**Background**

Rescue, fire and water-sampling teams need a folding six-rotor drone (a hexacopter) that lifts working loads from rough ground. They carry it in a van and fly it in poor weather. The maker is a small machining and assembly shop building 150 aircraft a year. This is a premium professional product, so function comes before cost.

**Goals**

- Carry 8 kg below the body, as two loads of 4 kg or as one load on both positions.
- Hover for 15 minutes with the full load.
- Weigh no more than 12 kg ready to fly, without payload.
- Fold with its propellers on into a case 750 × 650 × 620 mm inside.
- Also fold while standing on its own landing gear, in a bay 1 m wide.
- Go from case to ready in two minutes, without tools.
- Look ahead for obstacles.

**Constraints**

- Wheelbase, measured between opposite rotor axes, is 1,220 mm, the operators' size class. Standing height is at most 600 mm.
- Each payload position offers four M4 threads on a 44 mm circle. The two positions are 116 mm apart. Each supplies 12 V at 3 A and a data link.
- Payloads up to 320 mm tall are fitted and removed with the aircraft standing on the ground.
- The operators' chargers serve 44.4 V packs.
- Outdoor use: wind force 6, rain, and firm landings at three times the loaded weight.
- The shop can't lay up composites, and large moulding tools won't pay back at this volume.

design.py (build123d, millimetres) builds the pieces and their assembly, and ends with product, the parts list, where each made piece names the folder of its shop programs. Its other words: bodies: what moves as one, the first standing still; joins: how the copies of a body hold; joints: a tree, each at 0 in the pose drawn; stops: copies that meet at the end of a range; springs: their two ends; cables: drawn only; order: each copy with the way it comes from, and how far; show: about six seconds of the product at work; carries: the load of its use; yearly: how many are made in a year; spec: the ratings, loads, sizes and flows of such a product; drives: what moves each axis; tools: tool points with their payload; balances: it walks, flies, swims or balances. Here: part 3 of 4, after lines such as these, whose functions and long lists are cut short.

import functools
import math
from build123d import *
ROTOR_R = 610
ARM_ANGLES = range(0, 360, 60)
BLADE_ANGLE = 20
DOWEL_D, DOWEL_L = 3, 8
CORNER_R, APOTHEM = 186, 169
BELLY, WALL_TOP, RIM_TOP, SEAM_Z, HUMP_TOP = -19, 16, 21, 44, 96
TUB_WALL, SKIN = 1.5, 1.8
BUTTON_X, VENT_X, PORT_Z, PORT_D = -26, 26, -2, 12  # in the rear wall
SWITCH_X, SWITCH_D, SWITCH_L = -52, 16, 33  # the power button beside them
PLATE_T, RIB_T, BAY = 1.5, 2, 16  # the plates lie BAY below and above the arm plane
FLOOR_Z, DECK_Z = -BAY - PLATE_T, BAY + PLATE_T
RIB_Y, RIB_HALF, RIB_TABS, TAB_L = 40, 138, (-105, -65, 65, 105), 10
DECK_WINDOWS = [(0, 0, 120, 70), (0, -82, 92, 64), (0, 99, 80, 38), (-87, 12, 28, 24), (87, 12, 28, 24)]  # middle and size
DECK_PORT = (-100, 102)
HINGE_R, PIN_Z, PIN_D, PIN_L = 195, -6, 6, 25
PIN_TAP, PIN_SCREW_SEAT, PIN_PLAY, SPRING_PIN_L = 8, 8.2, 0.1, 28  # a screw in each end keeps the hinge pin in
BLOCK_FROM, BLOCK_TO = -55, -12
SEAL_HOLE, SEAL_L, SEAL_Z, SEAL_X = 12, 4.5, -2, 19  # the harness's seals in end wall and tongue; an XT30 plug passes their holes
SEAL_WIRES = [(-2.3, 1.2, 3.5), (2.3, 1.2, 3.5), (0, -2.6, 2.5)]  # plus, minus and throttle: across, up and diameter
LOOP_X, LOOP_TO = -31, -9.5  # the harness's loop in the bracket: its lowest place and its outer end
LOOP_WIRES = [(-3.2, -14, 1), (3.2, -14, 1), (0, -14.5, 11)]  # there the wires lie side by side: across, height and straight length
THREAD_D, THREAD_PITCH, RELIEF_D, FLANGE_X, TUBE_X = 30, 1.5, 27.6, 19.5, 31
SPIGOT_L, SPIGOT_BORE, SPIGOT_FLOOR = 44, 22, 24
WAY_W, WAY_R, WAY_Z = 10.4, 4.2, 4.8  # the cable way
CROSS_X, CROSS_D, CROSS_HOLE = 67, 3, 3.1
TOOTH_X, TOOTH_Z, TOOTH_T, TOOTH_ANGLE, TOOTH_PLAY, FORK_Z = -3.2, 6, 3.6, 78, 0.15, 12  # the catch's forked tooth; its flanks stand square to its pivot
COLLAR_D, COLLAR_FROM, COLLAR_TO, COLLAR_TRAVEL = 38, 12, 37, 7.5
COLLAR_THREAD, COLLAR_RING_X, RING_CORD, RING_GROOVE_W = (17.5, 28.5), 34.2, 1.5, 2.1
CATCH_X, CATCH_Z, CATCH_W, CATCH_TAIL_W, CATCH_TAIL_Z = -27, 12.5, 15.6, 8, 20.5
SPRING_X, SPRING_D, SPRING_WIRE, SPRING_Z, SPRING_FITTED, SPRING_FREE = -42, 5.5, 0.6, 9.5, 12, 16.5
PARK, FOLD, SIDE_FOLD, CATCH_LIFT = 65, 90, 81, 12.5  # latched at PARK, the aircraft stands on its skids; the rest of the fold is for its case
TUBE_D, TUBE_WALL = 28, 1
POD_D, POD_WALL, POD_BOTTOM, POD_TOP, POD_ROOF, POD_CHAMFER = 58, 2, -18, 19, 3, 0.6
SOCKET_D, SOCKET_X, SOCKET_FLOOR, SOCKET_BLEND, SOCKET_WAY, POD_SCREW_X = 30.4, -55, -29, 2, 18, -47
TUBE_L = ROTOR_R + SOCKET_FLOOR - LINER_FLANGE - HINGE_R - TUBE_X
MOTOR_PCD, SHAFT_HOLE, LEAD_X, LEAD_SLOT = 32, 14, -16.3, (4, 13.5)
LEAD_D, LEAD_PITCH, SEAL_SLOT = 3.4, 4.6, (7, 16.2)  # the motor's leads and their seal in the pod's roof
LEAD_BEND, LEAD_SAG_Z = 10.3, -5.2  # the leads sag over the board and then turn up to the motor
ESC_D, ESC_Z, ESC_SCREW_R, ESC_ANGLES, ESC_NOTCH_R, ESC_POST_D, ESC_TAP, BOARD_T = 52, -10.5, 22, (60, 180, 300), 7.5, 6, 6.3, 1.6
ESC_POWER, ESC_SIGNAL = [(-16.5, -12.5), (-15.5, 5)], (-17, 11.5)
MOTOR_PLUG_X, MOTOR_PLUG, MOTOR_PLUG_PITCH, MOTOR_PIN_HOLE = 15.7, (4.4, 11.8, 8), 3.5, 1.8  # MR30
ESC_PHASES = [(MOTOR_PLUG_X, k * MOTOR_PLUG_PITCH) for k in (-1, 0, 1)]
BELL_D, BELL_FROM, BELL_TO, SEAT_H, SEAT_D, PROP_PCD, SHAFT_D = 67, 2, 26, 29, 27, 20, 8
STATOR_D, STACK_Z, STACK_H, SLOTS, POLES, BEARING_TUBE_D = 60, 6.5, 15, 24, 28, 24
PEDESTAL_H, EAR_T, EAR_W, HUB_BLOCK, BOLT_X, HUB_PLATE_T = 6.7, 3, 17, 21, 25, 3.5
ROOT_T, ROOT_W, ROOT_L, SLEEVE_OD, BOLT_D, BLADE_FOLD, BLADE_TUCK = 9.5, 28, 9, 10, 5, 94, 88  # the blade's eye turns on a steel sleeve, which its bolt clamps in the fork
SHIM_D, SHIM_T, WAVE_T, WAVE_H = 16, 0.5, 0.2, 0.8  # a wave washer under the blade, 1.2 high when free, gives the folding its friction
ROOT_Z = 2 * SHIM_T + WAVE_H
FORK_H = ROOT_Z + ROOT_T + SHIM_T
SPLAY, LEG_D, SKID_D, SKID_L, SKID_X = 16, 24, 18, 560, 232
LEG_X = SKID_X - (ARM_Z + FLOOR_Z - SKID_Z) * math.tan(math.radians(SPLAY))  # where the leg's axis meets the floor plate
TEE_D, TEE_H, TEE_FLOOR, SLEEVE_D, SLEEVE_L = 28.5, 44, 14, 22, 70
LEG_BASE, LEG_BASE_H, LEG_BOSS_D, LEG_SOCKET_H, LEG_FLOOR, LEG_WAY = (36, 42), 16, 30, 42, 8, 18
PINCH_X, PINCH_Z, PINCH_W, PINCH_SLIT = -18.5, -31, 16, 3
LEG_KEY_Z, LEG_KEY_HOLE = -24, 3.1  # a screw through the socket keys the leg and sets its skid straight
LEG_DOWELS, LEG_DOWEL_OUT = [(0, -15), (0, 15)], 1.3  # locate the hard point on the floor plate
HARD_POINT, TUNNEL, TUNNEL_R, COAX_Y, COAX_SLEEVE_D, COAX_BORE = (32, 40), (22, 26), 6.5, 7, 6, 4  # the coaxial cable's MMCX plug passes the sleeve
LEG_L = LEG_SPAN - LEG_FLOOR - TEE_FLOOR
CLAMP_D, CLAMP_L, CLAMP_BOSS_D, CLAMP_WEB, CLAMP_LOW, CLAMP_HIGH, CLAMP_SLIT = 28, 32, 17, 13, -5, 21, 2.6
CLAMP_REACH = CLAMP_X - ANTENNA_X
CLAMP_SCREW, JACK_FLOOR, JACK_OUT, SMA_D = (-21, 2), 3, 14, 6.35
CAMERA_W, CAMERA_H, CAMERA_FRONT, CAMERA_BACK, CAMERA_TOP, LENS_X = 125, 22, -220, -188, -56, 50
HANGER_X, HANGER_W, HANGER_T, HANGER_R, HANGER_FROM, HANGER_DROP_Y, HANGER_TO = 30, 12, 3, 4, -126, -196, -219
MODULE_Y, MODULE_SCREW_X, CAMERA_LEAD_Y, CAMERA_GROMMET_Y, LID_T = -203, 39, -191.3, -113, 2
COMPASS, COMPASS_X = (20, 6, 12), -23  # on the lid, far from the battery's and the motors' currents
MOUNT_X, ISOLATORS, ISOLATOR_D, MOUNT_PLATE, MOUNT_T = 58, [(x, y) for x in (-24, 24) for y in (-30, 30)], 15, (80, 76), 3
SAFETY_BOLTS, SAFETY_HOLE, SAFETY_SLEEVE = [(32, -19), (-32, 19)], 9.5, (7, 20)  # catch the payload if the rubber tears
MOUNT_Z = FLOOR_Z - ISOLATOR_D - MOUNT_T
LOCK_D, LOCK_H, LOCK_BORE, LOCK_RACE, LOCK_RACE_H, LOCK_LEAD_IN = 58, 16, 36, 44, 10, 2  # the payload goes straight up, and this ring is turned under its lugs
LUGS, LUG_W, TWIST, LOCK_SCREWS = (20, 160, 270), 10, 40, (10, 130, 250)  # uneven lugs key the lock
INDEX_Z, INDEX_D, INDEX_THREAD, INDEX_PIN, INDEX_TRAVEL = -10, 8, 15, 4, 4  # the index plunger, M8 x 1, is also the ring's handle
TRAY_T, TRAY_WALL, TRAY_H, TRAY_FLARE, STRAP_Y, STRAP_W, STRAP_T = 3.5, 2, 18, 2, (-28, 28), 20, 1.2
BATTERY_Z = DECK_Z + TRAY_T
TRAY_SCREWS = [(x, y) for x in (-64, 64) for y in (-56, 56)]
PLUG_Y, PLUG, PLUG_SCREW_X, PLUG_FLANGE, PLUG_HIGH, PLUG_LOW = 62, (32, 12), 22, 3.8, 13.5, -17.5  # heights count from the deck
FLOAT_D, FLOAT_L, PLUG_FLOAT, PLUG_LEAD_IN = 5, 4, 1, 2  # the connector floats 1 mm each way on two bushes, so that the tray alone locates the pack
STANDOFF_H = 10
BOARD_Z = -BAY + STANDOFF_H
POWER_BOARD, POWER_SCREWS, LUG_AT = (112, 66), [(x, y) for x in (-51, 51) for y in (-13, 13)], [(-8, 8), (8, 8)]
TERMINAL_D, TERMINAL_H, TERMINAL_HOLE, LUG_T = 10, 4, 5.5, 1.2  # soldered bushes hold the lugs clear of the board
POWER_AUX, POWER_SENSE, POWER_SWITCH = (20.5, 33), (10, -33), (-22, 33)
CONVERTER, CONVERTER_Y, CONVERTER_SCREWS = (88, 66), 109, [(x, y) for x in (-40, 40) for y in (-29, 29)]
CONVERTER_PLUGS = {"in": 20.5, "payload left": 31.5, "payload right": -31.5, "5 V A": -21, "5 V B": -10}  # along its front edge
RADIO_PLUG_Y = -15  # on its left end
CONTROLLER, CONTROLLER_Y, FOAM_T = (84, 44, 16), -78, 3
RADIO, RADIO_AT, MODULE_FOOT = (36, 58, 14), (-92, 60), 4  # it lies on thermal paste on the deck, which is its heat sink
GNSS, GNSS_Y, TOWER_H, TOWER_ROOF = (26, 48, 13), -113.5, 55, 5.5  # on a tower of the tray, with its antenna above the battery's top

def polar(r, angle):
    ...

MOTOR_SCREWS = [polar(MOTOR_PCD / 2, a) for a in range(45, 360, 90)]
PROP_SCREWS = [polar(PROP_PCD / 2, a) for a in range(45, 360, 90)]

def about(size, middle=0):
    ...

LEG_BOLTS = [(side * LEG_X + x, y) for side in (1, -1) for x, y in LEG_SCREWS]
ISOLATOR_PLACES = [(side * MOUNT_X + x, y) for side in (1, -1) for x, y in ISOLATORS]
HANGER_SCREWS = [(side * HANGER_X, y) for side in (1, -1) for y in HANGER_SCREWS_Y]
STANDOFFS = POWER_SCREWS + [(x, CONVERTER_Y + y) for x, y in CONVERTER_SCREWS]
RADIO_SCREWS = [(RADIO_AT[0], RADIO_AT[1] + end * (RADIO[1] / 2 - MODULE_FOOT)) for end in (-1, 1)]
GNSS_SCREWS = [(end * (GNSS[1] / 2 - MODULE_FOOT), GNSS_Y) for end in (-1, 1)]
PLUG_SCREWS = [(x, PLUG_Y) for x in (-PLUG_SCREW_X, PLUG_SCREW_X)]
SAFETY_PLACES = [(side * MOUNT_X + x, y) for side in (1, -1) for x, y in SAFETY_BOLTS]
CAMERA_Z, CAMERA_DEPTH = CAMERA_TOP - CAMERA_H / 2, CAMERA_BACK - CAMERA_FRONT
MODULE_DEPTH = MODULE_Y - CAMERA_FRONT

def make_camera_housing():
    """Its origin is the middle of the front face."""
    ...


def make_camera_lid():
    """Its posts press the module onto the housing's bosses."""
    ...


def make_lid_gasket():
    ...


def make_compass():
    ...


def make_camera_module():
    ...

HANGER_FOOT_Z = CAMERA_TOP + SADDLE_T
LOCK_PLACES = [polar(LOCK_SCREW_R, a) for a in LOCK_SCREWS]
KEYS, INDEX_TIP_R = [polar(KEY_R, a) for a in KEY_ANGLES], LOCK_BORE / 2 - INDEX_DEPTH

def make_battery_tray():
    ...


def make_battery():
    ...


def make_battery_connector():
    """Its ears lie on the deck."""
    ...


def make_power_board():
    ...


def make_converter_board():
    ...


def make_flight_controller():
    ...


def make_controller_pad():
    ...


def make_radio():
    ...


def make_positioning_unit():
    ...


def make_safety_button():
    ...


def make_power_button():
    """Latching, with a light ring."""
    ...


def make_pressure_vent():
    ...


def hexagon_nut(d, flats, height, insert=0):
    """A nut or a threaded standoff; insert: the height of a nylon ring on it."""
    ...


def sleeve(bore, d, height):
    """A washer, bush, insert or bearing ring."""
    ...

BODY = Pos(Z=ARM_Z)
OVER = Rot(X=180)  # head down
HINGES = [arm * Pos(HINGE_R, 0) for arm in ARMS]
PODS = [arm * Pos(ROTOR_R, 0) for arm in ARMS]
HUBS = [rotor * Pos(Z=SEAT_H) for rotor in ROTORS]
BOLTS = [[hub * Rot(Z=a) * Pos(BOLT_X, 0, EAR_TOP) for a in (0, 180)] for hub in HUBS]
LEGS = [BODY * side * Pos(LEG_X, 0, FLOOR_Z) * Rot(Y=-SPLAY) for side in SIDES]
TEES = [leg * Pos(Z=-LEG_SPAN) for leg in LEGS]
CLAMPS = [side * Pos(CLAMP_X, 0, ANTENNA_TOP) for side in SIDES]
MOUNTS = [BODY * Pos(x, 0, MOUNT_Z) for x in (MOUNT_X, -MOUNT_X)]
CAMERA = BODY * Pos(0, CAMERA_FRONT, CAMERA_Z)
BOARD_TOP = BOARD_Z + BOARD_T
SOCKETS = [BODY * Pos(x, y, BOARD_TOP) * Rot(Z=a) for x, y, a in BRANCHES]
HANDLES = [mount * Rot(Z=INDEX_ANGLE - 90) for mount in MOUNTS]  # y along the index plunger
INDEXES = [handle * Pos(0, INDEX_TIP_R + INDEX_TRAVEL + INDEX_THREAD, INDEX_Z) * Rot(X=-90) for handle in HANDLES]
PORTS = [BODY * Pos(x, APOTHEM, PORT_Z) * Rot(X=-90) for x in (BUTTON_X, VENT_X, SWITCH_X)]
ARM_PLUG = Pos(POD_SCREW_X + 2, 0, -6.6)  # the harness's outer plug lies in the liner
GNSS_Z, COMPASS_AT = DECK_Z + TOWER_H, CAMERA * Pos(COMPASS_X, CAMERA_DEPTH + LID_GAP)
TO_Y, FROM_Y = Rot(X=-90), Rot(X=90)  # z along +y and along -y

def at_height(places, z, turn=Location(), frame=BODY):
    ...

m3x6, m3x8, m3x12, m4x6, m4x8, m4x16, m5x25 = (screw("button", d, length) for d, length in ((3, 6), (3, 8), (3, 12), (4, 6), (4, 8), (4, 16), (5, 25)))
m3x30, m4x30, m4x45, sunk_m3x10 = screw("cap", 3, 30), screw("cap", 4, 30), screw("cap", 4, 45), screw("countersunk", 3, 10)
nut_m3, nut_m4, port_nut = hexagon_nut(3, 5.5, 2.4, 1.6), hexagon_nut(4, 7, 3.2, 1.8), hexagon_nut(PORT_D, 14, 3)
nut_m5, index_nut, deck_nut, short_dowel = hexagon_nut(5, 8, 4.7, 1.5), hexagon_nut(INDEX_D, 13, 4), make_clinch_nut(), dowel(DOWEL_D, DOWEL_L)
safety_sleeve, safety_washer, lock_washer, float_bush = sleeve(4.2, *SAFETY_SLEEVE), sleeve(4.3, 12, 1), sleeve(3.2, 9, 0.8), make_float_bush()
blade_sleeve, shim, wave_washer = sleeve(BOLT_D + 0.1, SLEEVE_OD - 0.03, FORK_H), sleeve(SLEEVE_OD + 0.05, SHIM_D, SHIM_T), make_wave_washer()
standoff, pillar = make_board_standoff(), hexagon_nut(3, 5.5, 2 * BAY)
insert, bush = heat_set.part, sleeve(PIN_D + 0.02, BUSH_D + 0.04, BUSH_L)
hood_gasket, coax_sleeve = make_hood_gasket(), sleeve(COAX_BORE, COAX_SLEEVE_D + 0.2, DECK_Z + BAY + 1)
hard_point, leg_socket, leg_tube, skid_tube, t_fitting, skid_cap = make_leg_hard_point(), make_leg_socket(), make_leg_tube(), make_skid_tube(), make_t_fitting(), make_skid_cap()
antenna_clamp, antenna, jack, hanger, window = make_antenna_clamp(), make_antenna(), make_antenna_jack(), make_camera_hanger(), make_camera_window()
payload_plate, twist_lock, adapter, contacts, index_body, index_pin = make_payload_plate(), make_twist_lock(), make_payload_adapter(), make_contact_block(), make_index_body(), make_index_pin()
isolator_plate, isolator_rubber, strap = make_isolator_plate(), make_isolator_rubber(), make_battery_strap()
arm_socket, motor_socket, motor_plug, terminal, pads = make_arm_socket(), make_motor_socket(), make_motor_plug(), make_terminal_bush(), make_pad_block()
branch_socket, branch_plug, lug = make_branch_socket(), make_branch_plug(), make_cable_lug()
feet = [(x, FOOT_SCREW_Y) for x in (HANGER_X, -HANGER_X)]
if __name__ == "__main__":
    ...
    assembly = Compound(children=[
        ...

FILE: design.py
        *[b * Pos(Z=SHIM_T) * wave_washer for pair in BOLTS for b in pair],  # Blade wave washer
        *[b * Pos(Z=z) * shim for pair in BOLTS for b in pair for z in (0, ROOT_Z - SHIM_T, ROOT_Z + ROOT_T)],  # Blade shim
        *[b * Pos(Z=FORK_H + HUB_PLATE_T) * m5x25 for pair in BOLTS for b in pair],  # Blade bolt
        *[b * Pos(Z=-EAR_T) * OVER * nut_m5 for pair in BOLTS for b in pair],  # Blade nut
        *[BODY * Pos(x, 0) * hard_point for x in (LEG_X, -LEG_X)],  # Leg hard point
        *[p * short_dowel for x in (LEG_X, -LEG_X) for p in at_height(LEG_DOWELS, -BAY - LEG_DOWEL_OUT, frame=BODY * Pos(x, 0))],  # Hard point dowel
        *[BODY * Pos(x, COAX_Y, -BAY) * coax_sleeve for x in (LEG_X, -LEG_X)],  # Coax sleeve
        *[p * m4x45 for p in at_height(LEG_BOLTS, DECK_Z + 2)],  # Leg bolt
        *[p * sleeve(4.3, 9, 2) for p in at_height(LEG_BOLTS, DECK_Z)],  # Leg bolt washer
        *[leg * leg_socket for leg in LEGS],  # Leg socket
        *[leg * Pos(PINCH_X, PINCH_W / 2, PINCH_Z) * TO_Y * m4x16 for leg in LEGS],  # Pinch screw
        *[leg * Pos(0, LEG_BOSS_D / 2, LEG_KEY_Z) * TO_Y * m3x6 for leg in LEGS],  # Leg key screw
        *[t * Pos(Z=TEE_FLOOR) * leg_tube for t in TEES],  # Leg tube
        *[t * t_fitting for t in TEES],  # T-fitting
        *[t * Pos(0, -SKID_L / 2) * TO_Y * skid_tube for t in TEES],  # Skid tube
        *[t * Pos(0, y) * turn * skid_cap for t in TEES for y, turn in ((SKID_L / 2, TO_Y), (-SKID_L / 2, FROM_Y))],  # Skid cap
        *[c * antenna_clamp for c in CLAMPS],  # Antenna clamp
        *[c * Pos(CLAMP_SCREW[0], -CLAMP_WEB / 2, CLAMP_SCREW[1]) * FROM_Y * insert for c in CLAMPS],  # Clamp insert
        *[c * Pos(CLAMP_SCREW[0], CLAMP_WEB / 2, CLAMP_SCREW[1]) * TO_Y * m3x12 for c in CLAMPS],  # Clamp screw
        *[c * Pos(-CLAMP_REACH, 0) * jack for c in CLAMPS],  # Antenna jack
        *[c * Pos(-CLAMP_REACH, 0) * antenna for c in CLAMPS],  # Antenna
        *[BODY * Pos(x, 0) * hanger for x in (HANGER_X, -HANGER_X)],  # Camera hanger
        *[p * m3x12 for p in at_height(HANGER_SCREWS, BELLY - HANGER_T, OVER)],  # Hanger screw
        *[p * nut_m3 for p in at_height(HANGER_SCREWS, -BAY)],  # Hanger nut
        CAMERA * make_camera_housing(),  # Camera housing-1
        CAMERA * make_camera_lid(),  # Camera lid-1
        CAMERA * Pos(0, CAMERA_DEPTH) * TO_Y * make_lid_gasket(),  # Lid gasket-1
        COMPASS_AT * make_compass(),  # Compass-1
        CAMERA * make_camera_module(),  # Stereo camera module-1
        *[CAMERA * Pos(x, 0.5) * TO_Y * window for x in (LENS_X, -LENS_X)],  # Camera window
        *[CAMERA * Pos(x, MODULE_DEPTH) * TO_Y * insert for x in (MODULE_SCREW_X, -MODULE_SCREW_X)],  # Module insert
        *[CAMERA * Pos(x, MODULE_DEPTH + 4) * TO_Y * m3x8 for x in (MODULE_SCREW_X, -MODULE_SCREW_X)],  # Lid screw
        *[p * insert for p in at_height(feet, HANGER_FOOT_Z)],  # Saddle insert
        *[p * m3x8 for p in at_height(feet, HANGER_FOOT_Z + HANGER_T)],  # Saddle screw
        *[p * isolator_plate for p in at_height(ISOLATOR_PLACES, FLOOR_Z, OVER)],  # Isolator upper plate
        *[p * isolator_rubber for p in at_height(ISOLATOR_PLACES, FLOOR_Z - ISOLATOR_D)],  # Isolator rubber
        *[p * isolator_plate for p in at_height(ISOLATOR_PLACES, FLOOR_Z - ISOLATOR_D)],  # Isolator lower plate
        *[p * nut_m4 for p in at_height(ISOLATOR_PLACES, -BAY)],  # Upper isolator nut
        *[p * nut_m4 for p in at_height(ISOLATOR_PLACES, MOUNT_Z, OVER)],  # Lower isolator nut
        *[p * safety_sleeve for p in at_height(SAFETY_PLACES, FLOOR_Z, OVER)],  # Safety sleeve
        *[p * safety_washer for p in at_height(SAFETY_PLACES, FLOOR_Z - SAFETY_SLEEVE[1], OVER)],  # Safety washer
        *[p * m4x30 for p in at_height(SAFETY_PLACES, FLOOR_Z - SAFETY_SLEEVE[1] - 1, OVER)],  # Safety bolt
        *[p * nut_m4 for p in at_height(SAFETY_PLACES, -BAY)],  # Safety nut
        *[m * payload_plate for m in MOUNTS],  # Payload plate
        *[m * twist_lock for m in MOUNTS],  # Twist lock
        *[s * lock_washer for m in MOUNTS for s in at_height(LOCK_PLACES, MOUNT_T, frame=m)],  # Twist lock washer
        *[s * m3x12 for m in MOUNTS for s in at_height(LOCK_PLACES, MOUNT_T + 0.8, frame=m)],  # Twist lock screw
        *[s * short_dowel for m in MOUNTS for s in at_height(KEYS, MOUNT_T - DOWEL_L, frame=m)],  # Payload dowel
        *[i * index_body for i in INDEXES],  # Index plunger body
        *[i * index_pin for i in INDEXES],  # Index plunger pin
        *[h * Pos(0, LOCK_D / 2, INDEX_Z) * TO_Y * index_nut for h in HANDLES],  # Index plunger nut
        *[m * contacts for m in MOUNTS],  # Contact block
        *[m * adapter for m in MOUNTS],  # Payload adapter
        *[m * pads for m in MOUNTS],  # Pad block
        *[p * standoff for p in at_height(STANDOFFS, -BAY)],  # Board standoff
        *[p * m3x6 for p in at_height(STANDOFFS, FLOOR_Z, OVER)],  # Standoff screw
        *[p * m3x6 for p in at_height(STANDOFFS, BOARD_TOP)],  # Board screw
        BODY * Pos(Z=BOARD_Z) * make_power_board(),  # Power board-1
        *[s * branch_socket for s in SOCKETS],  # Branch socket
        *[s * branch_plug for s in SOCKETS],  # Branch plug
        *[p * terminal for p in at_height(LUG_AT, BOARD_TOP)],  # Terminal bush
        *[p * lug for p in at_height(LUG_AT, BOARD_TOP + TERMINAL_H)],  # Cable lug
        *[p * m4x6 for p in at_height(LUG_AT, BOARD_TOP + TERMINAL_H + LUG_T)],  # Lug screw
        BODY * Pos(0, CONVERTER_Y, BOARD_Z) * make_converter_board(),  # Converter board-1
        BODY * Pos(0, CONTROLLER_Y, -BAY) * make_controller_pad(),  # Damping pad-1
        BODY * Pos(0, CONTROLLER_Y, FOAM_T - BAY) * make_flight_controller(),  # Flight controller-1
        BODY * Pos(*RADIO_AT, DECK_Z) * make_radio(),  # Radio-1
        BODY * Pos(0, GNSS_Y, GNSS_Z) * Rot(Z=90) * make_positioning_unit(),  # Positioning unit-1
        *[p * deck_nut for p in at_height(RADIO_SCREWS + PLUG_SCREWS, BAY, OVER)],  # Deck nut
        *[p * m3x8 for p in at_height(RADIO_SCREWS, DECK_Z + MODULE_FOOT) + at_height(GNSS_SCREWS, GNSS_Z + MODULE_FOOT)],  # Module screw
        PORTS[0] * make_safety_button(),  # Safety button-1
        PORTS[1] * make_pressure_vent(),  # Pressure vent-1
        *[p * Pos(Z=-TUB_WALL) * OVER * port_nut for p in PORTS[:2]],  # Panel nut
        PORTS[2] * make_power_button(),  # Power button-1
        PORTS[2] * Pos(Z=-TUB_WALL) * OVER * hexagon_nut(SWITCH_D, 18, 3),  # Power button nut-1
        *[p * pillar for p in at_height(TRAY_SCREWS, -BAY)],  # Deck pillar
        *[p * m3x8 for p in at_height(TRAY_SCREWS, FLOOR_Z, OVER)],  # Pillar screw
        BODY * Pos(Z=DECK_Z) * make_battery_tray(),  # Battery tray-1
        *[p * sunk_m3x10 for p in at_height(TRAY_SCREWS, BATTERY_Z - 0.3)],  # Tray screw
        BODY * Pos(0, PLUG_Y, DECK_Z) * make_battery_connector(),  # Battery connector-1
        *[p * insert for p in at_height(GNSS_SCREWS, GNSS_Z)],  # Tray insert
        *[p * float_bush for p in at_height(PLUG_SCREWS, DECK_Z)],  # Float bush
        *[p * m3x8 for p in at_height(PLUG_SCREWS, DECK_Z + FLOAT_L + 1)],  # Connector screw
        BODY * Pos(Z=BATTERY_Z) * make_battery(),  # Battery-1
        *[BODY * Pos(0, y, DECK_Z) * strap for y in STRAP_Y],  # Battery strap
    ])


# ---------------------------------------------------------------- The product
def made(name, material, finish, **more):
    return {name: {"folder": name.lower().replace(" ", "_").replace("-", "_"), "material": material, "finish": finish, **more}}


def bought(name, what, material=None, finish=None, grams=None, **more):
    return {name: {"bought": what, **{k: v for k, v in dict(material=material, finish=finish, grams=grams).items() if v}, **more}}


def thread(male, d, start, end, pitch=None):
    return {"male": male, "d": d, "pitch": pitch or {3: 0.5, 4: 0.7}[d], "from": list(start), "to": list(end)}


def tapped(d, places, z0, z1):
    return [thread(False, d, (x, y, z0), (x, y, z1)) for x, y in places]


def point(frame, *xyz):
    return [round(v, 3) for v in (frame * Pos(*xyz)).position]

def way(frame, *xyz):
    return [round(v, 5) for v in ((frame * Pos(*xyz)).position - frame.position).normalized()]


def nth(name, k, each=1):
    """The copies that belong to arm, leg or mount k."""
    return [f"{name}-{k * each + i + 1}" for i in range(each)]


def put(copies, come_from=(0, 0, 1), travel=40, frame=BODY, **more):
    return {"put": [copies] if isinstance(copies, str) else copies, "from": way(frame, *come_from), "travel": travel, **more}


def first(name, count):
    return nth(name, 0, count)


ALLOY, HARD_ALLOY, LAMINATE, ANODISED, GREY = "aluminium 6061-T6", "aluminium 7075-T6", "phenolic laminate", "black anodised", "#3d3e42 paint"
MOTOR = "brushless outrunner motor 6015, 170 KV, 44.4 V 1200 W, 1.0 N m continuous, sensorless"
ISOLATOR, INDEX_PLUNGER = "rubber buffer mount 15 x 15 M4, two studs 10 mm", "index plunger M8x1, pin 4, travel 4, no rest position"
SPRING_PIN = f"slotted spring pin ISO 8752 3 x {SPRING_PIN_L}, heavy duty, stainless"
# Every screw in tapped metal is set with medium thread lock, and every hexagon nut on a screw or stud has a nylon ring.
SCREWS = {"ISO7380 M3x6": ["Pod screw with thread lock", "Standoff screw", "Board screw", "Controller screw", "Leg key screw"],
          "ISO7380 M3x8": ["Canopy screw", "Cover screw", "Module screw", "Lid screw", "Saddle screw", "Pillar screw", "Connector screw"],
          "ISO7380 M3x12": ["Twist lock screw", "Clamp screw", "Hanger screw"],
          "ISO7380 M4x6": ["Hinge pin screw", "Lug screw"], "ISO7380 M4x8": ["Floor screw", "Deck screw", "Motor screw"], "ISO7380 M4x16": ["Pinch screw"], "ISO7380 M5x25": ["Blade bolt"],
          "ISO4762 M3x30": ["Hub screw"], "ISO4762 M4x30": ["Safety bolt"], "ISO4762 M4x45": ["Leg bolt"], "ISO10642 M3x10": ["Cap screw", "Tray screw"],
          "ISO10511 M3": ["Hanger nut"], "ISO10511 M4": ["Safety nut", "Upper isolator nut", "Lower isolator nut"], "ISO7040 M5": ["Blade nut"], "ISO4035 M8x1": ["Index plunger nut"]}

pieces = {
    **made("Lower shell", "PA12", "#303134 paint"), **made("Canopy", "PA12", GREY), **made("Battery cover", "PA12", GREY), **made("Cover gasket", "foam", "black foam"),
    **made("Floor plate", ALLOY, ANODISED), **made("Deck", ALLOY, ANODISED), **made("Rib", LAMINATE, "black plastic"), **made("Hood gasket", "foam", "black foam"), **made("Lid gasket", "foam", "black foam"),
    **made("Root bracket", HARD_ALLOY, ANODISED),
    **made("Hinge tongue", HARD_ALLOY, ANODISED, threads=[thread(True, THREAD_D, (FLANGE_X, 0, 0), (TUBE_X, 0, 0), THREAD_PITCH)]),
    **made("Lock collar", ALLOY, ANODISED, threads=[thread(False, THREAD_D, (COLLAR_THREAD[0], 0, 0), (COLLAR_THREAD[1], 0, 0), THREAD_PITCH)]),
    **made("Arm catch", HARD_ALLOY, ANODISED), **made("Catch spring", "stainless steel 304", "stainless steel"), **made("Tube liner", ALLOY, ANODISED),
    **made("Motor pod", ALLOY, ANODISED), **made("Pod cap", ALLOY, ANODISED), **made("Lead seal", "silicone", "black rubber"),
    **made("Thermal pad", "silicone", "light blue rubber"),  # a soft, filled grade of 3 W/m K
    **made("Speed controller", "FR4", "green"), **made("Power board", "FR4", "green"), **made("Converter board", "FR4", "green"),
    **made("Propeller hub", HARD_ALLOY, ANODISED), **made("Hub plate", HARD_ALLOY, ANODISED),
    **made("Anticlockwise blade", "PA6-GF30", "#2b2b2d plastic"), **made("Clockwise blade", "PA6-GF30", "#2b2b2d plastic"),
    **made("Leg hard point", ALLOY, ANODISED), **made("Leg socket", ALLOY, ANODISED), **made("T-fitting", ALLOY, ANODISED), **made("Skid cap", "rubber EPDM", "black rubber"),
    **made("Antenna clamp", "PA12", "black plastic"), **made("Camera hanger", "aluminium 5052-H32", ANODISED), **made("Camera housing", "PA12", "black plastic"), **made("Camera lid", "PA12", "black plastic"),
    **made("Payload plate", ALLOY, ANODISED), **made("Twist lock", ALLOY, ANODISED), **made("Payload adapter", ALLOY, ANODISED),
    **made("Battery tray", "PA12", "black plastic"), **made("Damping pad", "foam", "black foam"),
    **bought("Arm tube", f"roll-wrapped carbon fibre tube 28 x 26, cut {TUBE_L} long and drilled by its supplier", "carbon fibre", "#3a3b3e plastic", 47),
    **bought("Leg tube", f"roll-wrapped carbon fibre tube 24 x 22, cut {LEG_L:.0f} long and drilled by its supplier", "carbon fibre", "#3a3b3e plastic", 44),
    **bought("Skid tube", f"roll-wrapped carbon fibre tube 18 x 16, {SKID_L} long", "carbon fibre", "#3a3b3e plastic", 46),
    **bought("Motor base", MOTOR, "aluminium 7075", ANODISED, 30, threads=tapped(4, MOTOR_SCREWS, 0, 5.5)),
    **bought("Motor stator", MOTOR, "electrical steel", "steel", 90), **bought("Motor windings", MOTOR, "copper", "copper", 57),
    **bought("Motor bell", MOTOR, "aluminium and steel", ANODISED, 72, threads=tapped(3, PROP_SCREWS, SEAT_H, SEAT_H - 5.5)), **bought("Motor magnets", MOTOR, "neodymium", "nickel", 35),
    **bought("Motor bearing outer ring", MOTOR, "bearing steel", "steel", 4.6), **bought("Motor bearing inner ring", MOTOR, "bearing steel", "steel", 2.4),
    **bought("Hinge pin", f"ground pin 6 g6 x {PIN_L}, tapped M4 at both ends, hardened stainless", "stainless steel 420, hardened", "ground steel", 4.4,
             threads=tapped(4, [(0, 0)], 0, PIN_TAP) + tapped(4, [(0, 0)], PIN_L, PIN_L - PIN_TAP)),
    **bought("Catch pin", SPRING_PIN, "stainless steel 420", "stainless steel", 0.9, flexible=True), **bought("Cross pin", f"ISO2338 {CROSS_D}x{TUBE_D}", finish="stainless steel"),
    **{name: {"bought": f"ISO2338 {DOWEL_D}x{DOWEL_L}", "finish": "stainless steel"} for name in ("Hard point dowel", "Payload dowel")},
    **bought("Hinge bush", "wrapped composite bush 6 x 8 x 6", "mild steel strip with sintered bronze and PTFE lining", "tin-plated steel", 1),
    **bought("Collar O-ring", "ORING 28x1.5"), **bought("Cap O-ring", "ORING 51x1.5"),
    **bought("Harness seal", "slit three-hole cable sealing insert for a 12 mm hole, silicone", "silicone", "black rubber", 0.5),
    **bought("Coax sleeve", "silicone cable sleeve 4 x 6.2, 34.5 long", "silicone", "black rubber", 0.7),
    **bought("Grommet", "rubber grommet for an 8 mm hole, 8 x 4, 1.5 mm panel", "rubber EPDM", "black rubber", 0.3),
    **bought("Large grommet", "rubber grommet for a 12 mm hole, 12 x 9, 1.5 mm panel", "rubber EPDM", "black rubber", 0.6),
    **bought("Deck nut", "CLINCH M3"), **bought("Float bush", "flanged spacer bush 3.2 x 5 x 4, flange 9.5 x 1, stainless", "stainless steel 304", "stainless steel", 0.9),
    **bought("Safety sleeve", "spacer sleeve 4.2 x 7 x 20, stainless", "stainless steel 304", "stainless steel", 3.9),
    **bought("Safety washer", "large washer ISO7093 M4, 12 x 1, stainless", "stainless steel 304", "stainless steel", 0.8),
    **bought("Twist lock washer", "large washer ISO7093 M3, 9 x 0.8, stainless", "stainless steel 304", "stainless steel", 0.35),
    **bought("Blade sleeve", f"ground spacer sleeve 5.1 x 10 x {FORK_H:g}, stainless", "stainless steel 304", "ground steel", 5.4),
    **bought("Blade shim", "shim ring 10 x 16 x 0.5, stainless, DIN 988", "stainless steel 304", "stainless steel", 0.48),
    **bought("Blade wave washer", "wave spring washer 10 x 16 x 0.2, for 10 mm shaft, 30 N, stainless", "stainless spring steel 301", "stainless steel", 0.19, flexible=True),
    **bought("Leg bolt washer", "aluminium washer 4.3 x 9 x 2", "aluminium", ANODISED, 0.3),
    **bought("Antenna", "rod antenna 2.4 GHz, 12 x 86, SMA", "ABS", "black plastic", 12, threads=[thread(False, SMA_D, (0, 0, 0), (0, 0, -7), 0.706)]),
    **bought("Antenna jack", "SMA right-angle bulkhead jack, 50 ohm", "brass", "black nickel", 5, threads=[thread(True, SMA_D, (0, 0, 0), (0, 0, -6), 0.706)]),
    **bought("Stereo camera module", "stereo obstacle camera module, base 100 mm, 5 V 2 W", "FR4", "black plastic", 22), **bought("Camera window", "glass window 12 x 1", "glass", "clear", 0.3),
    **bought("Isolator upper plate", ISOLATOR, "zinc steel", "zinc steel", 2.9, threads=[thread(True, 4, (0, 0, 0), (0, 0, -10))]), **bought("Isolator rubber", ISOLATOR, "rubber CR", "black rubber", 2.4),
    **bought("Isolator lower plate", ISOLATOR, "zinc steel", "zinc steel", 2.9, threads=[thread(True, 4, (0, 0, 0), (0, 0, -10))]),
    **bought("Index plunger body", INDEX_PLUNGER, "zinc steel", "zinc steel", 6, threads=[thread(True, INDEX_D, (0, 0, -1), (0, 0, -INDEX_THREAD), 1)]),
    **bought("Index plunger pin", INDEX_PLUNGER, "steel pin, blackened, with a pa6 knob", "black", 6),
    **bought("Contact block", "spring contact block, 8 pins, 12 V 3 A and data", "PBT", "black plastic", 4),
    **bought("Pad block", "pad block for the spring contacts, 8 gold pads, 12 V 3 A and data", "PBT", "black plastic", 3),
    **bought("Board standoff", "hexagon standoff M3 x 10, female-female, 5.5 across flats, brass", "brass", "brass", 1.76, threads=[thread(False, 3, (0, 0, z), (0, 0, STANDOFF_H / 2)) for z in (0, STANDOFF_H)]),
    **bought("Deck pillar", "hexagon standoff M3 x 32, female-female, aluminium", "aluminium", ANODISED, 1.8, threads=tapped(3, [(0, 0)], 0, 2 * BAY)),
    **bought("Branch socket", "XT30PW board socket, keyed, 30 A", "PA6", "yellow plastic", 1.5), **bought("Branch plug", "XT30U plug, keyed, 30 A", "PA6", "yellow plastic", 1.2),
    **bought("Arm socket", "XT30U cable socket, keyed, 30 A", "PA6", "yellow plastic", 1.2), **bought("Controller plug", "XT30U plug, keyed, 30 A", "PA6", "yellow plastic", 1.2),
    **bought("Motor socket", "MR30PB board socket, three poles, keyed, 30 A", "PA6", "yellow plastic", 1.5), **bought("Motor plug", "MR30 angled plug, three poles, keyed, 30 A", "PA6", "yellow plastic", 1.8),
    **bought("Cable lug", "tubular cable lug 10 mm2, M4", "copper", "tin", 3.5),
    **bought("Terminal bush", "solder-in terminal bush M4, 150 A", "brass", "tin", 2.4, threads=tapped(4, [(0, 0)], TERMINAL_H, -BOARD_T)),
    **bought("Flight controller", "flight controller with three inertial units and two barometers, 2 x 5 V 3 W", "aluminium", "dark grey anodised", 75),
    **bought("Radio", "video and data radio module 2.4 GHz, 12 V 6 W", "aluminium", "aluminium", 55),
    **bought("Positioning unit", "GNSS receiver with patch antenna, 5 V 0.5 W", "ABS", "black plastic", 28), **bought("Compass", "three-axis compass module, 5 V 0.05 W", "ABS", "black plastic", 3),
    **bought("Safety button", "panel push button 12 mm, momentary, flush, 2 A", "stainless steel 304", "stainless steel", 6, threads=[thread(True, PORT_D, (0, 0, 0), (0, 0, -12), 0.75)]),
    **bought("Power button", "panel push button 16 mm, latching, flush, 3 A, lit 12 V", "stainless steel 304", "stainless steel", 16, threads=[thread(True, SWITCH_D, (0, 0, 0), (0, 0, -15), 1)]),
    **bought("Power button nut", "panel nut M16 x 1", "brass", "nickel", 2.4, threads=[thread(False, SWITCH_D, (0, 0, 0), (0, 0, 3), 1)]),
    **bought("Pressure vent", "membrane pressure vent M12 x 0.75", "PA6", "black plastic", 2, threads=[thread(True, PORT_D, (0, 0, 0), (0, 0, -8), 0.75)]),
    **bought("Panel nut", "panel nut M12 x 0.75", "brass", "nickel", 1.1, threads=[thread(False, PORT_D, (0, 0, 0), (0, 0, 3), 0.75)]),
    **bought("Battery", "lithium-ion battery 12S4P of 40 A cells 21700, 44.4 V 20 Ah, 888 Wh, with protection board, fuse and thermistor", "lithium cells in a plastic case", "dark grey plastic", 3800),
    **bought("Battery connector", "anti-spark battery blade connector, floating mount, 150 A", "PA6", "black plastic", 28),
    **bought("Battery strap", "hook-and-loop battery strap 20 x 420", "fabric", "black fabric", 10),
    **{name: {"bought": "INSERT M3x4"} for name in ("Canopy insert", "Cover insert", "Clamp insert", "Module insert", "Saddle insert", "Tray insert")},
    **{name: {"bought": size, "finish": "black stainless steel"} for size, names in SCREWS.items() for name in names},
}

bodies, joints, stops, springs, drives, joins, arm_groups, propeller_steps = {"frame": []}, [], [], [], [], [], [], []
COLLAR_TURN, COLLAR_OFF = (360 * travel / THREAD_PITCH for travel in (COLLAR_TRAVEL, TUBE_X - COLLAR_FROM))  # frees the arm; leaves its thread
BLADES = [nth("Clockwise blade" if k % 2 else "Anticlockwise blade", k // 2, 2) for k in range(6)]
parked, tucked = {}, {}  # for folding, each hub stands across its arm and both blades point inward
for k, (hinge, pod, hub) in enumerate(zip(HINGES, PODS, HUBS)):
    n, sense = k + 1, -1 if k % 2 else 1
    park = (ARM_ANGLES[k] + 90 - BLADE_ANGLE) * sense % 180
    tuck = math.copysign(BLADE_TUCK, sense * polar(1, BLADE_ANGLE + park * sense - ARM_ANGLES[k])[1])
    stowed = {f"rotor {n}": park, f"blade {n}a": tuck, f"blade {n}b": -tuck}
    parked[f"rotor {n}"], tucked[f"blade {n}a"], tucked[f"blade {n}b"] = stowed.values()
    one = lambda *names: [f"{name}-{n}" for name in names]
    fixed_motor = one("Motor base", "Motor stator", "Motor windings") + nth("Motor bearing outer ring", k, 2)
    turning_motor = one("Motor bell", "Motor magnets") + nth("Motor bearing inner ring", k, 2)
    seals, shims = nth("Harness seal", k, 2), nth("Blade shim", k, 6)
    bodies[f"arm {n}"] = [*one("Hinge tongue", "Arm tube", "Cross pin", "Tube liner", "Motor pod", "Lead seal", "Pod cap", "Cap O-ring", "Thermal pad", "Speed controller"), *fixed_motor,
                          *one("Arm socket", "Controller plug", "Motor socket", "Motor plug"), seals[1],
                          *nth("Hinge bush", k, 2), *nth("Pod screw with thread lock", k, 2), *nth("Cap screw", k, 3), *nth("Controller screw", k, 3), *nth("Motor screw", k, 4)]
    bodies[f"collar {n}"], bodies[f"catch {n}"] = one("Lock collar", "Collar O-ring"), one("Arm catch")
    bodies[f"rotor {n}"] = [*turning_motor, *one("Propeller hub", "Hub plate"), *nth("Hub screw", k, 4), *shims,
                            *(c for name in ("Blade bolt", "Blade nut", "Blade sleeve", "Blade wave washer") for c in nth(name, k, 2))]
    fold = FOLD if k % 3 else SIDE_FOLD  # in the case, the two side arms lie against the landing gear
    joints += [
        {"name": f"fold {n}", "type": "hinge", "on": "frame", "moves": f"arm {n}", "at": point(hinge, 0, 0, PIN_Z), "axis": way(hinge, 0, 1, 0), "range": [0, fold], "lifted": True,
         "after": {**stowed, f"collar {n}": COLLAR_TURN, f"catch {n}": CATCH_LIFT}, "holds_by": one("Lock collar", "Root bracket")},
        {"name": f"collar {n}", "type": "screw", "on": f"arm {n}", "moves": f"collar {n}", "at": point(hinge, COLLAR_FROM, 0, 0), "axis": way(hinge, 1, 0, 0), "pitch": THREAD_PITCH, "range": [0, COLLAR_OFF],
         "comes_out": True, "holds_by": one("Collar O-ring", "Arm tube")},
        {"name": f"catch {n}", "type": "hinge", "on": "frame", "moves": f"catch {n}", "at": point(hinge, CATCH_X, 0, CATCH_Z), "axis": way(hinge, 0, -1, 0), "range": [0, CATCH_LIFT]},
        {"name": f"rotor {n}", "type": "hinge", "on": f"arm {n}", "moves": f"rotor {n}", "at": point(hub, 0, 0, 0), "axis": [0, 0, sense]},
    ]
    for i, (blade, bolt) in enumerate(zip(BLADES[k], BOLTS[k])):
        bodies[f"blade {n}{'ab'[i]}"] = [blade]
        joints.append({"name": f"blade {n}{'ab'[i]}", "type": "hinge", "on": f"rotor {n}", "moves": f"blade {n}{'ab'[i]}", "at": point(bolt, 0, 0, ROOT_Z + ROOT_T / 2), "axis": [0, 0, sense], "range": [-BLADE_FOLD, BLADE_FOLD],
                       "holds_by": [shims[3 * i + 1], blade]})
    stops += [{"joint": f"fold {n}", "at": 0, "between": one("Hinge tongue", "Root bracket")},
              {"joint": f"fold {n}", "at": fold, "between": [f"Hinge tongue-{n}", "Floor plate-1"] if k % 3 else [f"Motor pod-{n}", f"T-fitting-{k // 3 + 1}"]},
              {"joint": f"catch {n}", "at": 0, "between": one("Arm catch", "Root bracket")}, {"joint": f"catch {n}", "at": CATCH_LIFT, "between": one("Arm catch", "Root bracket")}]
    springs.append({"copy": f"Catch spring-{n}", "from": ["frame", point(hinge, SPRING_X, 0, SPRING_Z)], "to": [f"catch {n}", point(hinge, SPRING_X, 0, SPRING_Z + SPRING_FITTED)]})
    drives.append({"joint": f"rotor {n}", "by": one("Motor stator", "Motor bell"), "rated": 1.0, "peak": 1.5, "speed": 6000 * 6})
    joins += [[*one(a, b), how] for a, b, how in (("Lead seal", "Motor pod", "press"), ("Catch pin", "Root bracket", "press"), ("Hood gasket", "Root bracket", "glue"), ("Cross pin", "Hinge tongue", "glue"),
                                                  ("Motor socket", "Speed controller", "solder"), ("Motor plug", "Motor socket", "press"), ("Controller plug", "Arm socket", "press"),
                                                  ("Arm tube", "Hinge tongue", "glue"), ("Tube liner", "Arm tube", "glue"), ("Arm tube", "Motor pod", "glue"))]
    joins += [[seals[0], f"Root bracket-{n}", "press"], [seals[1], f"Hinge tongue-{n}", "press"]]
    joins += [[c, f"Hinge tongue-{n}", "press"] for c in nth("Hinge bush", k, 2)] + [[f"Branch socket-{n}", "Power board-1", "solder"], [*one("Branch plug", "Branch socket"), "press"]]  # plugs hold by their sprung contacts
    OUT, IN, LEFT, RIGHT, UP, DOWN = (1, 0, 0), (-1, 0, 0), (0, 1, 0), (0, -1, 0), (0, 0, 1), (0, 0, -1)
    arm_groups += [
        {"group": f"tongue {n}", "steps": [put(one("Hinge tongue")), put(seals[1], OUT, 60, hinge), put(nth("Hinge bush", k, 2)[0], LEFT, 20, hinge), put(nth("Hinge bush", k, 2)[1], RIGHT, 20, hinge), put(one("Arm tube"), OUT, 50, hinge),
                                          put(one("Cross pin"), LEFT, 40, hinge), put(one("Tube liner"), OUT, 40, hinge), put(one("Arm socket"), OUT, 40, hinge),
                                          put(one("Controller plug"), OUT, 40, hinge)]},  # the harness's slack lets this pair be mated below the pod, and pushed back
        {"group": f"collar {n}", "steps": [put(one("Lock collar")), put(one("Collar O-ring"), OUT, 15, hinge)]},
        {"group": f"board {n}", "steps": [put(one("Speed controller")), put(one("Motor socket"), UP, 10)]},
        {"group": f"controller {n}", "steps": [put(one("Pod cap")), put(one("Cap O-ring"), DOWN, 10), put(one("Thermal pad"), UP, 10), put(f"@board {n}", UP, 10), put(nth("Controller screw", k, 3), UP, 15),
                                              put(one("Motor plug"), UP, 10)]},  # the motor's leads let its plug hang below the pod
        {"group": f"arm {n}", "steps": [
            put(one("Root bracket")), put(f"@tongue {n}", OUT, 45, hinge), put(one("Hinge pin"), LEFT, 35, hinge), put(nth("Hinge pin screw", k, 2)[0], LEFT, 15, hinge), put(nth("Hinge pin screw", k, 2)[1], RIGHT, 15, hinge),
            put(seals[0], IN, 10, hinge), put(one("Hood gasket"), UP, 10), put(f"@collar {n}", OUT, TUBE_L + 30, hinge),
            put(one("Catch spring"), UP, 20), {"put": one("Arm catch"), "path": [[6 * v for v in way(hinge * Rot(Y=-TOOTH_ANGLE), *OUT)], [0, 0, 20]]}, put(one("Catch pin"), LEFT, 40, hinge), put(one("Motor pod"), OUT, 35, hinge),
            put(nth("Pod screw with thread lock", k, 2)[0], LEFT, 12, hinge), put(nth("Pod screw with thread lock", k, 2)[1], RIGHT, 12, hinge), put(one("Lead seal"), UP, 10), put(fixed_motor + turning_motor, UP, 15), put(nth("Motor screw", k, 4), DOWN, 45),
            put(f"@controller {n}", DOWN, 20), put(nth("Cap screw", k, 3), DOWN, 15)]},
        put(f"@arm {n}", UP, 60),
    ]
    propeller_steps += [
        {"group": f"propeller {n}", "steps": [put(one("Propeller hub")), put(nth("Blade sleeve", k, 2), UP, 15), put(shims[0::3], UP, 15), put(nth("Blade wave washer", k, 2), UP, 15), put(shims[1::3], UP, 15),
                                             put(BLADES[k], UP, 20), put(shims[2::3], UP, 10), put(one("Hub plate"), UP, 10),
                                             put(nth("Blade bolt", k, 2), UP, 30), put(nth("Blade nut", k, 2), DOWN, 15)]},
        put(f"@propeller {n}", UP, 15), put(nth("Hub screw", k, 4), UP, 35),
    ]

mount_steps, leg_steps = [], []
for k, (mount, leg, clamp) in enumerate(zip(MOUNTS, LEGS, CLAMPS)):
    n = k + 1
    one = lambda *names: [f"{name}-{n}" for name in names]
    isolators = [[f"Isolator {part}-{4 * k + i + 1}" for part in ("upper plate", "rubber", "lower plate")] for i in range(4)]
    joins += [[*one(a, b), how] for a, b, how in (("Leg tube", "T-fitting", "glue"), ("Skid tube", "T-fitting", "glue"), ("Leg socket", "Leg tube", "clamp"), ("Antenna clamp", "Leg tube", "clamp"), ("Clamp insert", "Antenna clamp", "press"),
                                                  ("Contact block", "Payload plate", "glue"), ("Pad block", "Payload adapter", "glue"), ("Coax sleeve", "Leg hard point", "press"))]
    joins += [[c, f"Skid tube-{n}", "press"] for c in nth("Skid cap", k, 2)] + [[f"Rib-{n}", "Floor plate-1", "glue"], [f"Camera window-{n}", "Camera housing-1", "glue"]]
    joins += [[c, "Camera housing-1", "press"] for c in one("Module insert", "Saddle insert")]
    joins += [[c, f"{host}-{n}", "press"] for name, host in (("Payload dowel", "Payload plate"), ("Hard point dowel", "Leg hard point")) for c in nth(name, k, 2)]
    bodies[f"lock {n}"] = [*one("Twist lock", "Index plunger body", "Index plunger nut"), *nth("Twist lock screw", k, 3), *nth("Twist lock washer", k, 3)]
    bodies[f"index {n}"], bodies[f"payload {n}"] = one("Index plunger pin"), one("Payload adapter", "Pad block")
    joints += [
        {"name": f"lock {n}", "type": "hinge", "on": "frame", "moves": f"lock {n}", "at": point(mount, 0, 0, -LOCK_H / 2), "axis": [0, 0, 1], "range": [0, TWIST], "after": {f"index {n}": INDEX_TRAVEL},
         "holds_by": one("Index plunger pin", "Payload adapter")},
        {"name": f"index {n}", "type": "slide", "on": f"lock {n}", "moves": f"index {n}", "at": point(INDEXES[k], 0, 0, 0), "axis": way(INDEXES[k], *UP), "range": [0, INDEX_TRAVEL]},  # the plunger's own spring pushes it home
        {"name": f"payload {n}", "type": "slide", "on": "frame", "moves": f"payload {n}", "at": point(mount, 0, 0, -LOCK_H / 2), "axis": [0, 0, -1], "range": [0, LOCK_H], "comes_out": True,
         "after": {f"index {n}": INDEX_TRAVEL, f"lock {n}": TWIST}, "holds_by": one("Twist lock", "Payload adapter")},  # its lugs rest on the ring; once that is open, the operator takes it down
    ]
    stops += [{"joint": f"lock {n}", "at": at, "between": one("Twist lock", "Payload plate")} for at in (0, TWIST)]
    mount_steps += [
        {"group": f"index plunger {n}", "steps": [put(one("Index plunger body", "Index plunger pin")), put(one("Index plunger nut"), RIGHT, 25, HANDLES[k])]},
        {"group": f"adapter {n}", "steps": [put(one("Payload adapter")), put(one("Pad block"), DOWN, 20)]},
        {"group": f"lock {n}", "steps": [put(one("Twist lock")), put(f"@adapter {n}", DOWN, 25, turn={"at": point(mount, 0, 0, 0), "axis": [0, 0, 1], "angle": -TWIST}), put(f"@index plunger {n}", LEFT, 25, HANDLES[k])]},
        {"group": f"mount {n}", "steps": [put(one("Payload plate")), put(nth("Payload dowel", k, 2), DOWN, 15), put(one("Contact block"), DOWN, 15), put(f"@lock {n}", DOWN, 20),
                                         put(nth("Twist lock washer", k, 3), UP, 10), put(nth("Twist lock screw", k, 3), UP, 15),
                                         *(put(c, UP, 15) for c in isolators), put(nth("Lower isolator nut", k, 4), DOWN, 20)]},
        put(f"@mount {n}", DOWN, 20), put(nth("Upper isolator nut", k, 4), UP, 45),
        put(nth("Safety sleeve", k, 2), DOWN, 35), put(nth("Safety washer", k, 2), DOWN, 25), put(nth("Safety bolt", k, 2), DOWN, 40), put(nth("Safety nut", k, 2), UP, 45),
        {"group": f"hard point {n}", "steps": [put(one("Leg hard point")), put(nth("Hard point dowel", k, 2), DOWN, 15)]}, put(f"@hard point {n}"),  # the side arm's harness is led through it later
    ]
    leg_steps += [
        put(one("Leg socket"), DOWN, 20), put(nth("Leg bolt washer", k, 4), UP, 15), put(nth("Leg bolt", k, 4), UP, 55),
        {"group": f"antenna {n}", "steps": [put(one("Antenna clamp")), put(one("Clamp insert"), RIGHT, 15, clamp), put(one("Antenna jack"), UP, 35)]},
        {"group": f"leg {n}", "steps": [put(one("T-fitting")), put(one("Skid tube"), LEFT, SKID_L, leg), put(nth("Skid cap", k, 2)[0], LEFT, 40, leg), put(nth("Skid cap", k, 2)[1], RIGHT, 40, leg), put(one("Leg tube"), UP, 40, leg),
                                       put(f"@antenna {n}", UP, LEG_L, leg), put(one("Clamp screw"), LEFT, 20, clamp), put(one("Antenna"), DOWN, 15)]},
        put(f"@leg {n}", DOWN, 45, leg), put(one("Leg key screw"), LEFT, 15, leg), put(one("Pinch screw"), LEFT, 25, leg),
    ]
joins += [["Floor plate-1", "Lower shell-1", "glue"]]  # elastic polyurethane; its bond line is not drawn
joins += [["Damping pad-1", "Floor plate-1", "glue"], ["Flight controller-1", "Damping pad-1", "glue"], ["Lid gasket-1", "Camera lid-1", "glue"], ["Compass-1", "Camera lid-1", "glue"]]  # all self-adhesive
joins += [[c, "Power board-1", "solder"] for c in first("Terminal bush", 2)]
joins += [[c, "Canopy-1", "press"] for c in first("Canopy insert", 6) + first("Cover insert", 4)] + [[c, "Battery tray-1", "press"] for c in first("Tray insert", 2)]  # all inserts are knurled and melted in
joins += [[c, "Floor plate-1", "press"] for c in first("Grommet", 2) + first("Large grommet", 2)] + [["Large grommet-3", "Deck-1", "press"]]  # grommets hold by their lips
joins += [[c, "Deck-1", "press"] for c in first("Deck nut", 4)]
joins += [[c, "Battery-1", "tie"] for c in first("Battery strap", 2)]  # closed by hook and loop

order = [
    put("Lower shell-1"), put("Floor plate-1", UP, 45), put(first("Rib", 2)), put(first("Grommet", 2) + first("Large grommet", 2), UP, 45),
    put(first("Board standoff", 8) + first("Deck pillar", 4), UP, 45), put(first("Standoff screw", 8) + first("Pillar screw", 4), DOWN, 15),
    put(["Safety button-1", "Pressure vent-1", "Power button-1"], LEFT, 40), put(first("Panel nut", 2), RIGHT, 25), put("Power button nut-1", RIGHT, 35),
    *mount_steps,
    {"group": "lid", "steps": [put("Camera lid-1"), put(["Lid gasket-1", "Compass-1"], RIGHT, 20)]},
    {"group": "camera", "steps": [put("Camera housing-1"), put(first("Camera window", 2), RIGHT, 10), put(first("Module insert", 2), LEFT, 25), put(first("Saddle insert", 2), UP, 10), put("Stereo camera module-1", LEFT, 35),
                                  put("@lid", LEFT, 20), put(first("Lid screw", 2), LEFT, 25), put(first("Camera hanger", 2), UP, 10), put(first("Saddle screw", 2), UP, 15)]},
    put("@camera", DOWN, 20), put(first("Hanger screw", 4), DOWN, 20), put(first("Hanger nut", 4), UP, 40),
    *arm_groups, put(first("Floor screw", 24), DOWN, 12),
    {"group": "power", "steps": [put("Power board-1"), put(first("Branch socket", 6) + first("Terminal bush", 2), UP, 10)]},
    put("@power", UP, 40), put("Converter board-1"), put(first("Board screw", 8)),
    *({"put": [f"Branch plug-{k + 1}"], "path": [[17 * v for v in way(socket, *OUT)], [0, 0, 40]]} for k, socket in enumerate(SOCKETS)),
    put("Damping pad-1"), put("Flight controller-1"),
    {"group": "deck", "steps": [put("Deck-1"), put(first("Deck nut", 4), DOWN, 10), put("Large grommet-3", UP, 10), put("Radio-1", UP, 10), put(first("Module screw", 2), UP, 20)]},
    put("@deck", UP, 25), put(first("Deck screw", 24), UP, 25), put(first("Coax sleeve", 2), UP, 40),
    *leg_steps,
    put("Battery connector-1"), put(first("Float bush", 2), UP, 15), put(first("Connector screw", 2), UP, 20),
    put(first("Cable lug", 2)), put(first("Lug screw", 2)),  # the connector's leads pass the rib's window, and are screwed down through the deck's
    {"group": "tray", "steps": [put("Battery tray-1"), put(first("Tray insert", 2), UP, 10), put("Positioning unit-1", UP, 10), put(nth("Module screw", 1, 2), UP, 20)]},
    put("@tray", UP, 40), put(first("Tray screw", 4), UP, 25),
    {"group": "canopy", "steps": [put("Canopy-1"), put(first("Canopy insert", 6), DOWN, 12), put(first("Cover insert", 4), UP, 10), put("Cover gasket-1", UP, 10)]},
    put("@canopy", UP, 75), put(first("Canopy screw", 6), DOWN, 45),
    put("Battery-1", UP, 70), {"put": first("Battery strap", 2), "in_place": "tied"}, put("Battery cover-1", UP, 60), put(first("Cover screw", 4), UP, 60),
    *propeller_steps,
]


# Supply rails
#   44.4 V (50.4 V full), 65 A in loaded hover, 150 A briefly: battery, anti-spark connector, two 8 AWG leads, power board with its current sensor and main switch.
#     The main switch is four transistors in the battery's minus, with a soft start. The power button shorts their gates and so cuts the drives and all else, whatever the flight controller does; it is lit while the bus is live.
#     Six XT30 branches with a 40 A fuse each; two 14 AWG wires through each arm to a second XT30 and the speed controller, which measures its current and limits it to 25 A; three phase leads with an MR30 to the motor.
#   5 V A and 5 V B, 2 A each: converter board, to the flight controller's two inlets, and from there to positioning unit, compass, camera and safety button.
#   12 V for the radio, 0.5 A, from a converter of its own, through a 1 A fuse.
#   12 V for each payload, 3 A, each from a converter of its own, through a 4 A fuse to its contact block and the adapter's pads.
# Signals
#   Each speed controller takes its throttle from the flight controller by a twisted pair; with none it stops the motor.
#   The safety button is an input of the flight controller, which gives no throttle until it is pressed and the pilot arms it by radio. The motors have no encoders and no brakes.
#   Battery voltage and current go from the power board to the flight controller; the radio feeds each antenna by a coaxial cable down the leg.
#   Each contact block has a data lead to the radio: two Ethernet pairs and a serial line.
def stations(frame, *rows, body="frame"):
    """Rows (x, y, z, heading) along a cable."""
    return [[body, point(frame, x, y, z), way(frame, *heading)] for x, y, z, heading in rows]


def cable(d, colour, *runs):
    return {"d": d, "finish": f"{colour} rubber", "through": [station for run in runs for station in run]}


def swerve(start, end):
    """Rows along an S of two equal arcs between two places; at both it runs along x."""
    dx, dy, dz = (b - a for a, b in zip(start, end))
    level, middle = OUT if dx > 0 else IN, ((a + b) / 2 for a, b in zip(start, end))
    return (*start, level), (*middle, ((dx ** 2 - dy ** 2 - dz ** 2) / (2 * dx), dy, dz)), (*end, level)


def through_arm(k, wire):
    """Plus, minus or throttle (0, 1, 2), from the body through bracket, hinge and tube to the liner.
    The loop in the bracket is the slack for folding; the loose twist in the tube gives about 110 mm, to draw the plugs out of the pod."""
    hinge, arm, (y, up, _) = HINGES[k], f"arm {k + 1}", SEAL_WIRES[wire]
    start, end, radius, quarters = CROSS_X + 30, ROTOR_R - HINGE_R + POD_SCREW_X - 45, 8, 20
    step, twist = (end - start) / quarters, []
    for i in range(quarters + 1):
        angle = (150, 30, 270)[wire] + 90 * i
        twist.append((start + i * step, *polar(radius, angle), (step, *polar(radius * math.pi / 2, angle + 90))))
    (across, low, straight), high = LOOP_WIRES[wire], WAY_Z + up - 0.6
    fall, rise = ((x, across, low) for x in about(straight, LOOP_X))
    return (stations(hinge, (BLOCK_FROM - 3, y, SEAL_Z + up, OUT), *swerve((BLOCK_FROM + 4, y, SEAL_Z + up), fall), *swerve(rise, (LOOP_TO, y, high)))
            + stations(hinge, (0, y, high, OUT), (SEAL_X, y, WAY_Z + up, OUT), (SPIGOT_FLOOR + 1, y, WAY_Z + up, OUT), (CROSS_X, y, WAY_Z + up + 1, OUT), *twist, body=arm))


LOOM_Z, CONVERTER_EDGE = 7.5, CONVERTER_Y - CONVERTER[1] / 2
CONTROLLER_Z, CONTROLLER_X, CONTROLLER_REAR, CONTROLLER_FRONT = FOAM_T - BAY + 8.5, CONTROLLER[0] / 2 + 1, CONTROLLER_Y + CONTROLLER[1] / 2 + 1, CONTROLLER_Y - CONTROLLER[1] / 2 - 1
AFT, FORE, ESC_TOP = LEFT, RIGHT, ESC_Z + BOARD_T
cables = []
for k, (socket, pod) in enumerate(zip(SOCKETS, PODS)):
    arm, side = f"arm {k + 1}", 1 if k in (0, 1, 5) else -1
    for wire, (colour, (x, y)) in enumerate(zip(("red", "black"), ESC_POWER)):
        pole = 5 * wire - 2.5
        cables.append(cable(3.5, colour, stations(socket, (10, pole, 2.6, OUT)), through_arm(k, wire), stations(pod * ARM_PLUG, (-12, pole, 2.6, OUT), body=arm)))
        cables.append(cable(3.5, colour, stations(pod * ARM_PLUG, (10, pole, 2.6, OUT), body=arm), stations(pod, (-24, (y + pole) / 2, -1, (1, (y - pole) / 10, 0.2)), (x, y, ESC_TOP, DOWN), body=arm)))
    across = (side, 0, 0)
    if k in (4, 5):
        start = stations(BODY, (side * CONTROLLER_X, CONTROLLER_Y - 14, CONTROLLER_Z, across))
    elif k in (0, 3):
        start = stations(BODY, (side * CONTROLLER_X, CONTROLLER_Y - 5, CONTROLLER_Z, across), (side * 80, -RIB_Y, -6, AFT), (side * 84, -20, -6, (side * 0.3, 1, 0)), (side * (LEG_X - 15), -4, -6, (side, 0.15, 0)))
    else:
        start = stations(BODY, (side * CONTROLLER_X, CONTROLLER_Y + 13, CONTROLLER_Z, across), (side * 56, -50, 2, (0, 1, 0.4)), (side * 56, -RIB_Y + 6, 6, AFT), (side * 56, RIB_Y, 6, AFT), (side * 54, 80, -6, (side * 0.1, 1, -0.1)))
    cables.append(cable(2.5, "white", start, through_arm(k, 2), stations(pod, (POD_SCREW_X, 0, 3, OUT), (-27, 4.5, 4, (1, 0.5, 0)), (*ESC_SIGNAL, ESC_TOP + 1, DOWN), body=arm)))
    for colour, (x, y), lane in zip(("yellow", "blue", "black"), ESC_PHASES, (-LEAD_PITCH, 0, LEAD_PITCH)):  # long enough for the plug to hang out of the pod
        sag = swerve((x - 6, y, ESC_TOP + MOTOR_PLUG[2] + 3), (LEAD_X + LEAD_BEND, lane, LEAD_SAG_Z))
        cables.append(cable(LEAD_D, colour, stations(pod, *sag, (LEAD_X, lane, LEAD_SAG_Z + LEAD_BEND, UP), (LEAD_X, lane, POD_TOP + STACK_Z - 1, UP), body=arm)))
LUG_Z = BOARD_TOP + TERMINAL_H + 3.7
for colour, (x, y) in zip(("red", "black"), LUG_AT):  # arched, so that the connector can float
    cables.append(cable(6, colour, stations(BODY, (x, PLUG_Y - PLUG[1] / 2, LUG_Z + 1, FORE), (x, RIB_Y + 1, LUG_Z + 2.5, FORE), (x, y + 19, LUG_Z, FORE))))
LEAD_Z, CONVERTER_AT = BOARD_TOP + 2.2, lambda name: (CONVERTER_PLUGS[name], CONVERTER_EDGE, BOARD_TOP + 2.2, FORE)
RADIO_FRONT, RADIO_REAR, RADIO_Z, WINDOW_Y = RADIO_AT[1] - RADIO[1] / 2, RADIO_AT[1] + RADIO[1] / 2, DECK_Z + 6, DECK_WINDOWS[-1][1]
cables += [
    cable(4, "red", stations(BODY, CONVERTER_AT("in"), (*POWER_AUX, LEAD_Z, FORE))),
    cable(3, "grey", stations(BODY, (*POWER_SENSE, LEAD_Z, FORE), (POWER_SENSE[0], CONTROLLER_REAR, CONTROLLER_Z, FORE))),
    cable(3, "grey", stations(BODY, CONVERTER_AT("5 V A"), (-21, RIB_Y, LOOM_Z, (0, -1, 0.2)), (-20, 0, 10, FORE), (-20, -RIB_Y + 2, LOOM_Z - 2, (0, -1, -0.6)), (-20, CONTROLLER_REAR, CONTROLLER_Z, (0, -1, -0.3)))),
    cable(3, "grey", stations(BODY, CONVERTER_AT("5 V B"), (-12, PLUG_Y - 6, -3.5, (-0.2, -1, 0)), (-16, 22, 7, (0, -1, 0.3)), (-15, 0, 10, FORE), (-10, -RIB_Y + 2, LOOM_Z - 2, (0, -1, -0.6)), (-9, CONTROLLER_REAR, CONTROLLER_Z, (0, -1, -0.3)))),
    cable(2.5, "grey", stations(BODY, (BUTTON_X, APOTHEM - 23, PORT_Z, FORE), (-32, 118, 10, FORE), (-36, RIB_Y, LOOM_Z, FORE), (-35, -RIB_Y + 2, LOOM_Z - 2, (0, -1, -0.4)), (-31, CONTROLLER_REAR, CONTROLLER_Z, (0.1, -1, -0.3)))),
    cable(3, "red", stations(BODY, (SWITCH_X, APOTHEM - SWITCH_L, PORT_Z, FORE), (-46, 110, 8, (0.2, -1, 0)), (-27, 60, 6, (0.3, -1, -0.1)), (*POWER_SWITCH, LEAD_Z, FORE))),
    cable(3, "grey", stations(BODY, (-20, CONTROLLER_FRONT, CONTROLLER_Z, FORE), (-29, GNSS_Y + 3, 12, UP), (-34, GNSS_Y, GNSS_Z - 8, UP), (-GNSS[1] / 2, GNSS_Y + 7, GNSS_Z + 4, OUT))),
    cable(3, "red", stations(BODY, (-CONVERTER[0] / 2, CONVERTER_Y + RADIO_PLUG_Y, LEAD_Z, IN), (-86, 100, 3, IN), (*DECK_PORT, BAY, UP), (DECK_PORT[0], RADIO_REAR, DECK_Z + 9, FORE))),
    cable(3, "grey", stations(BODY, (-86, RADIO_FRONT, RADIO_Z, FORE), (-86, WINDOW_Y + 2, BAY, (0, -1, -1)), (-86, -15, 5, FORE), (-86, -RIB_Y, 5, FORE), (-62, CONTROLLER_Y + 4, -2, (1, -0.1, -0.1)), (-CONTROLLER_X, CONTROLLER_Y + 4, CONTROLLER_Z, OUT))),
]
for side, end_z in ((1, CAMERA_Z + 4), (-1, CAMERA_Z + COMPASS[2] / 2)):  # to the camera, and to the compass
    x = side * HANGER_X
    cables.append(cable(3, "black", stations(BODY, (x, CONTROLLER_FRONT, CONTROLLER_Z, FORE), (x, CAMERA_GROMMET_Y, -BAY - 1, DOWN), (x, HANGER_FROM, -30, FORE), (x, -178, -29, FORE), (x, CAMERA_LEAD_Y, -43, DOWN), (x, CAMERA_LEAD_Y, end_z, DOWN))))
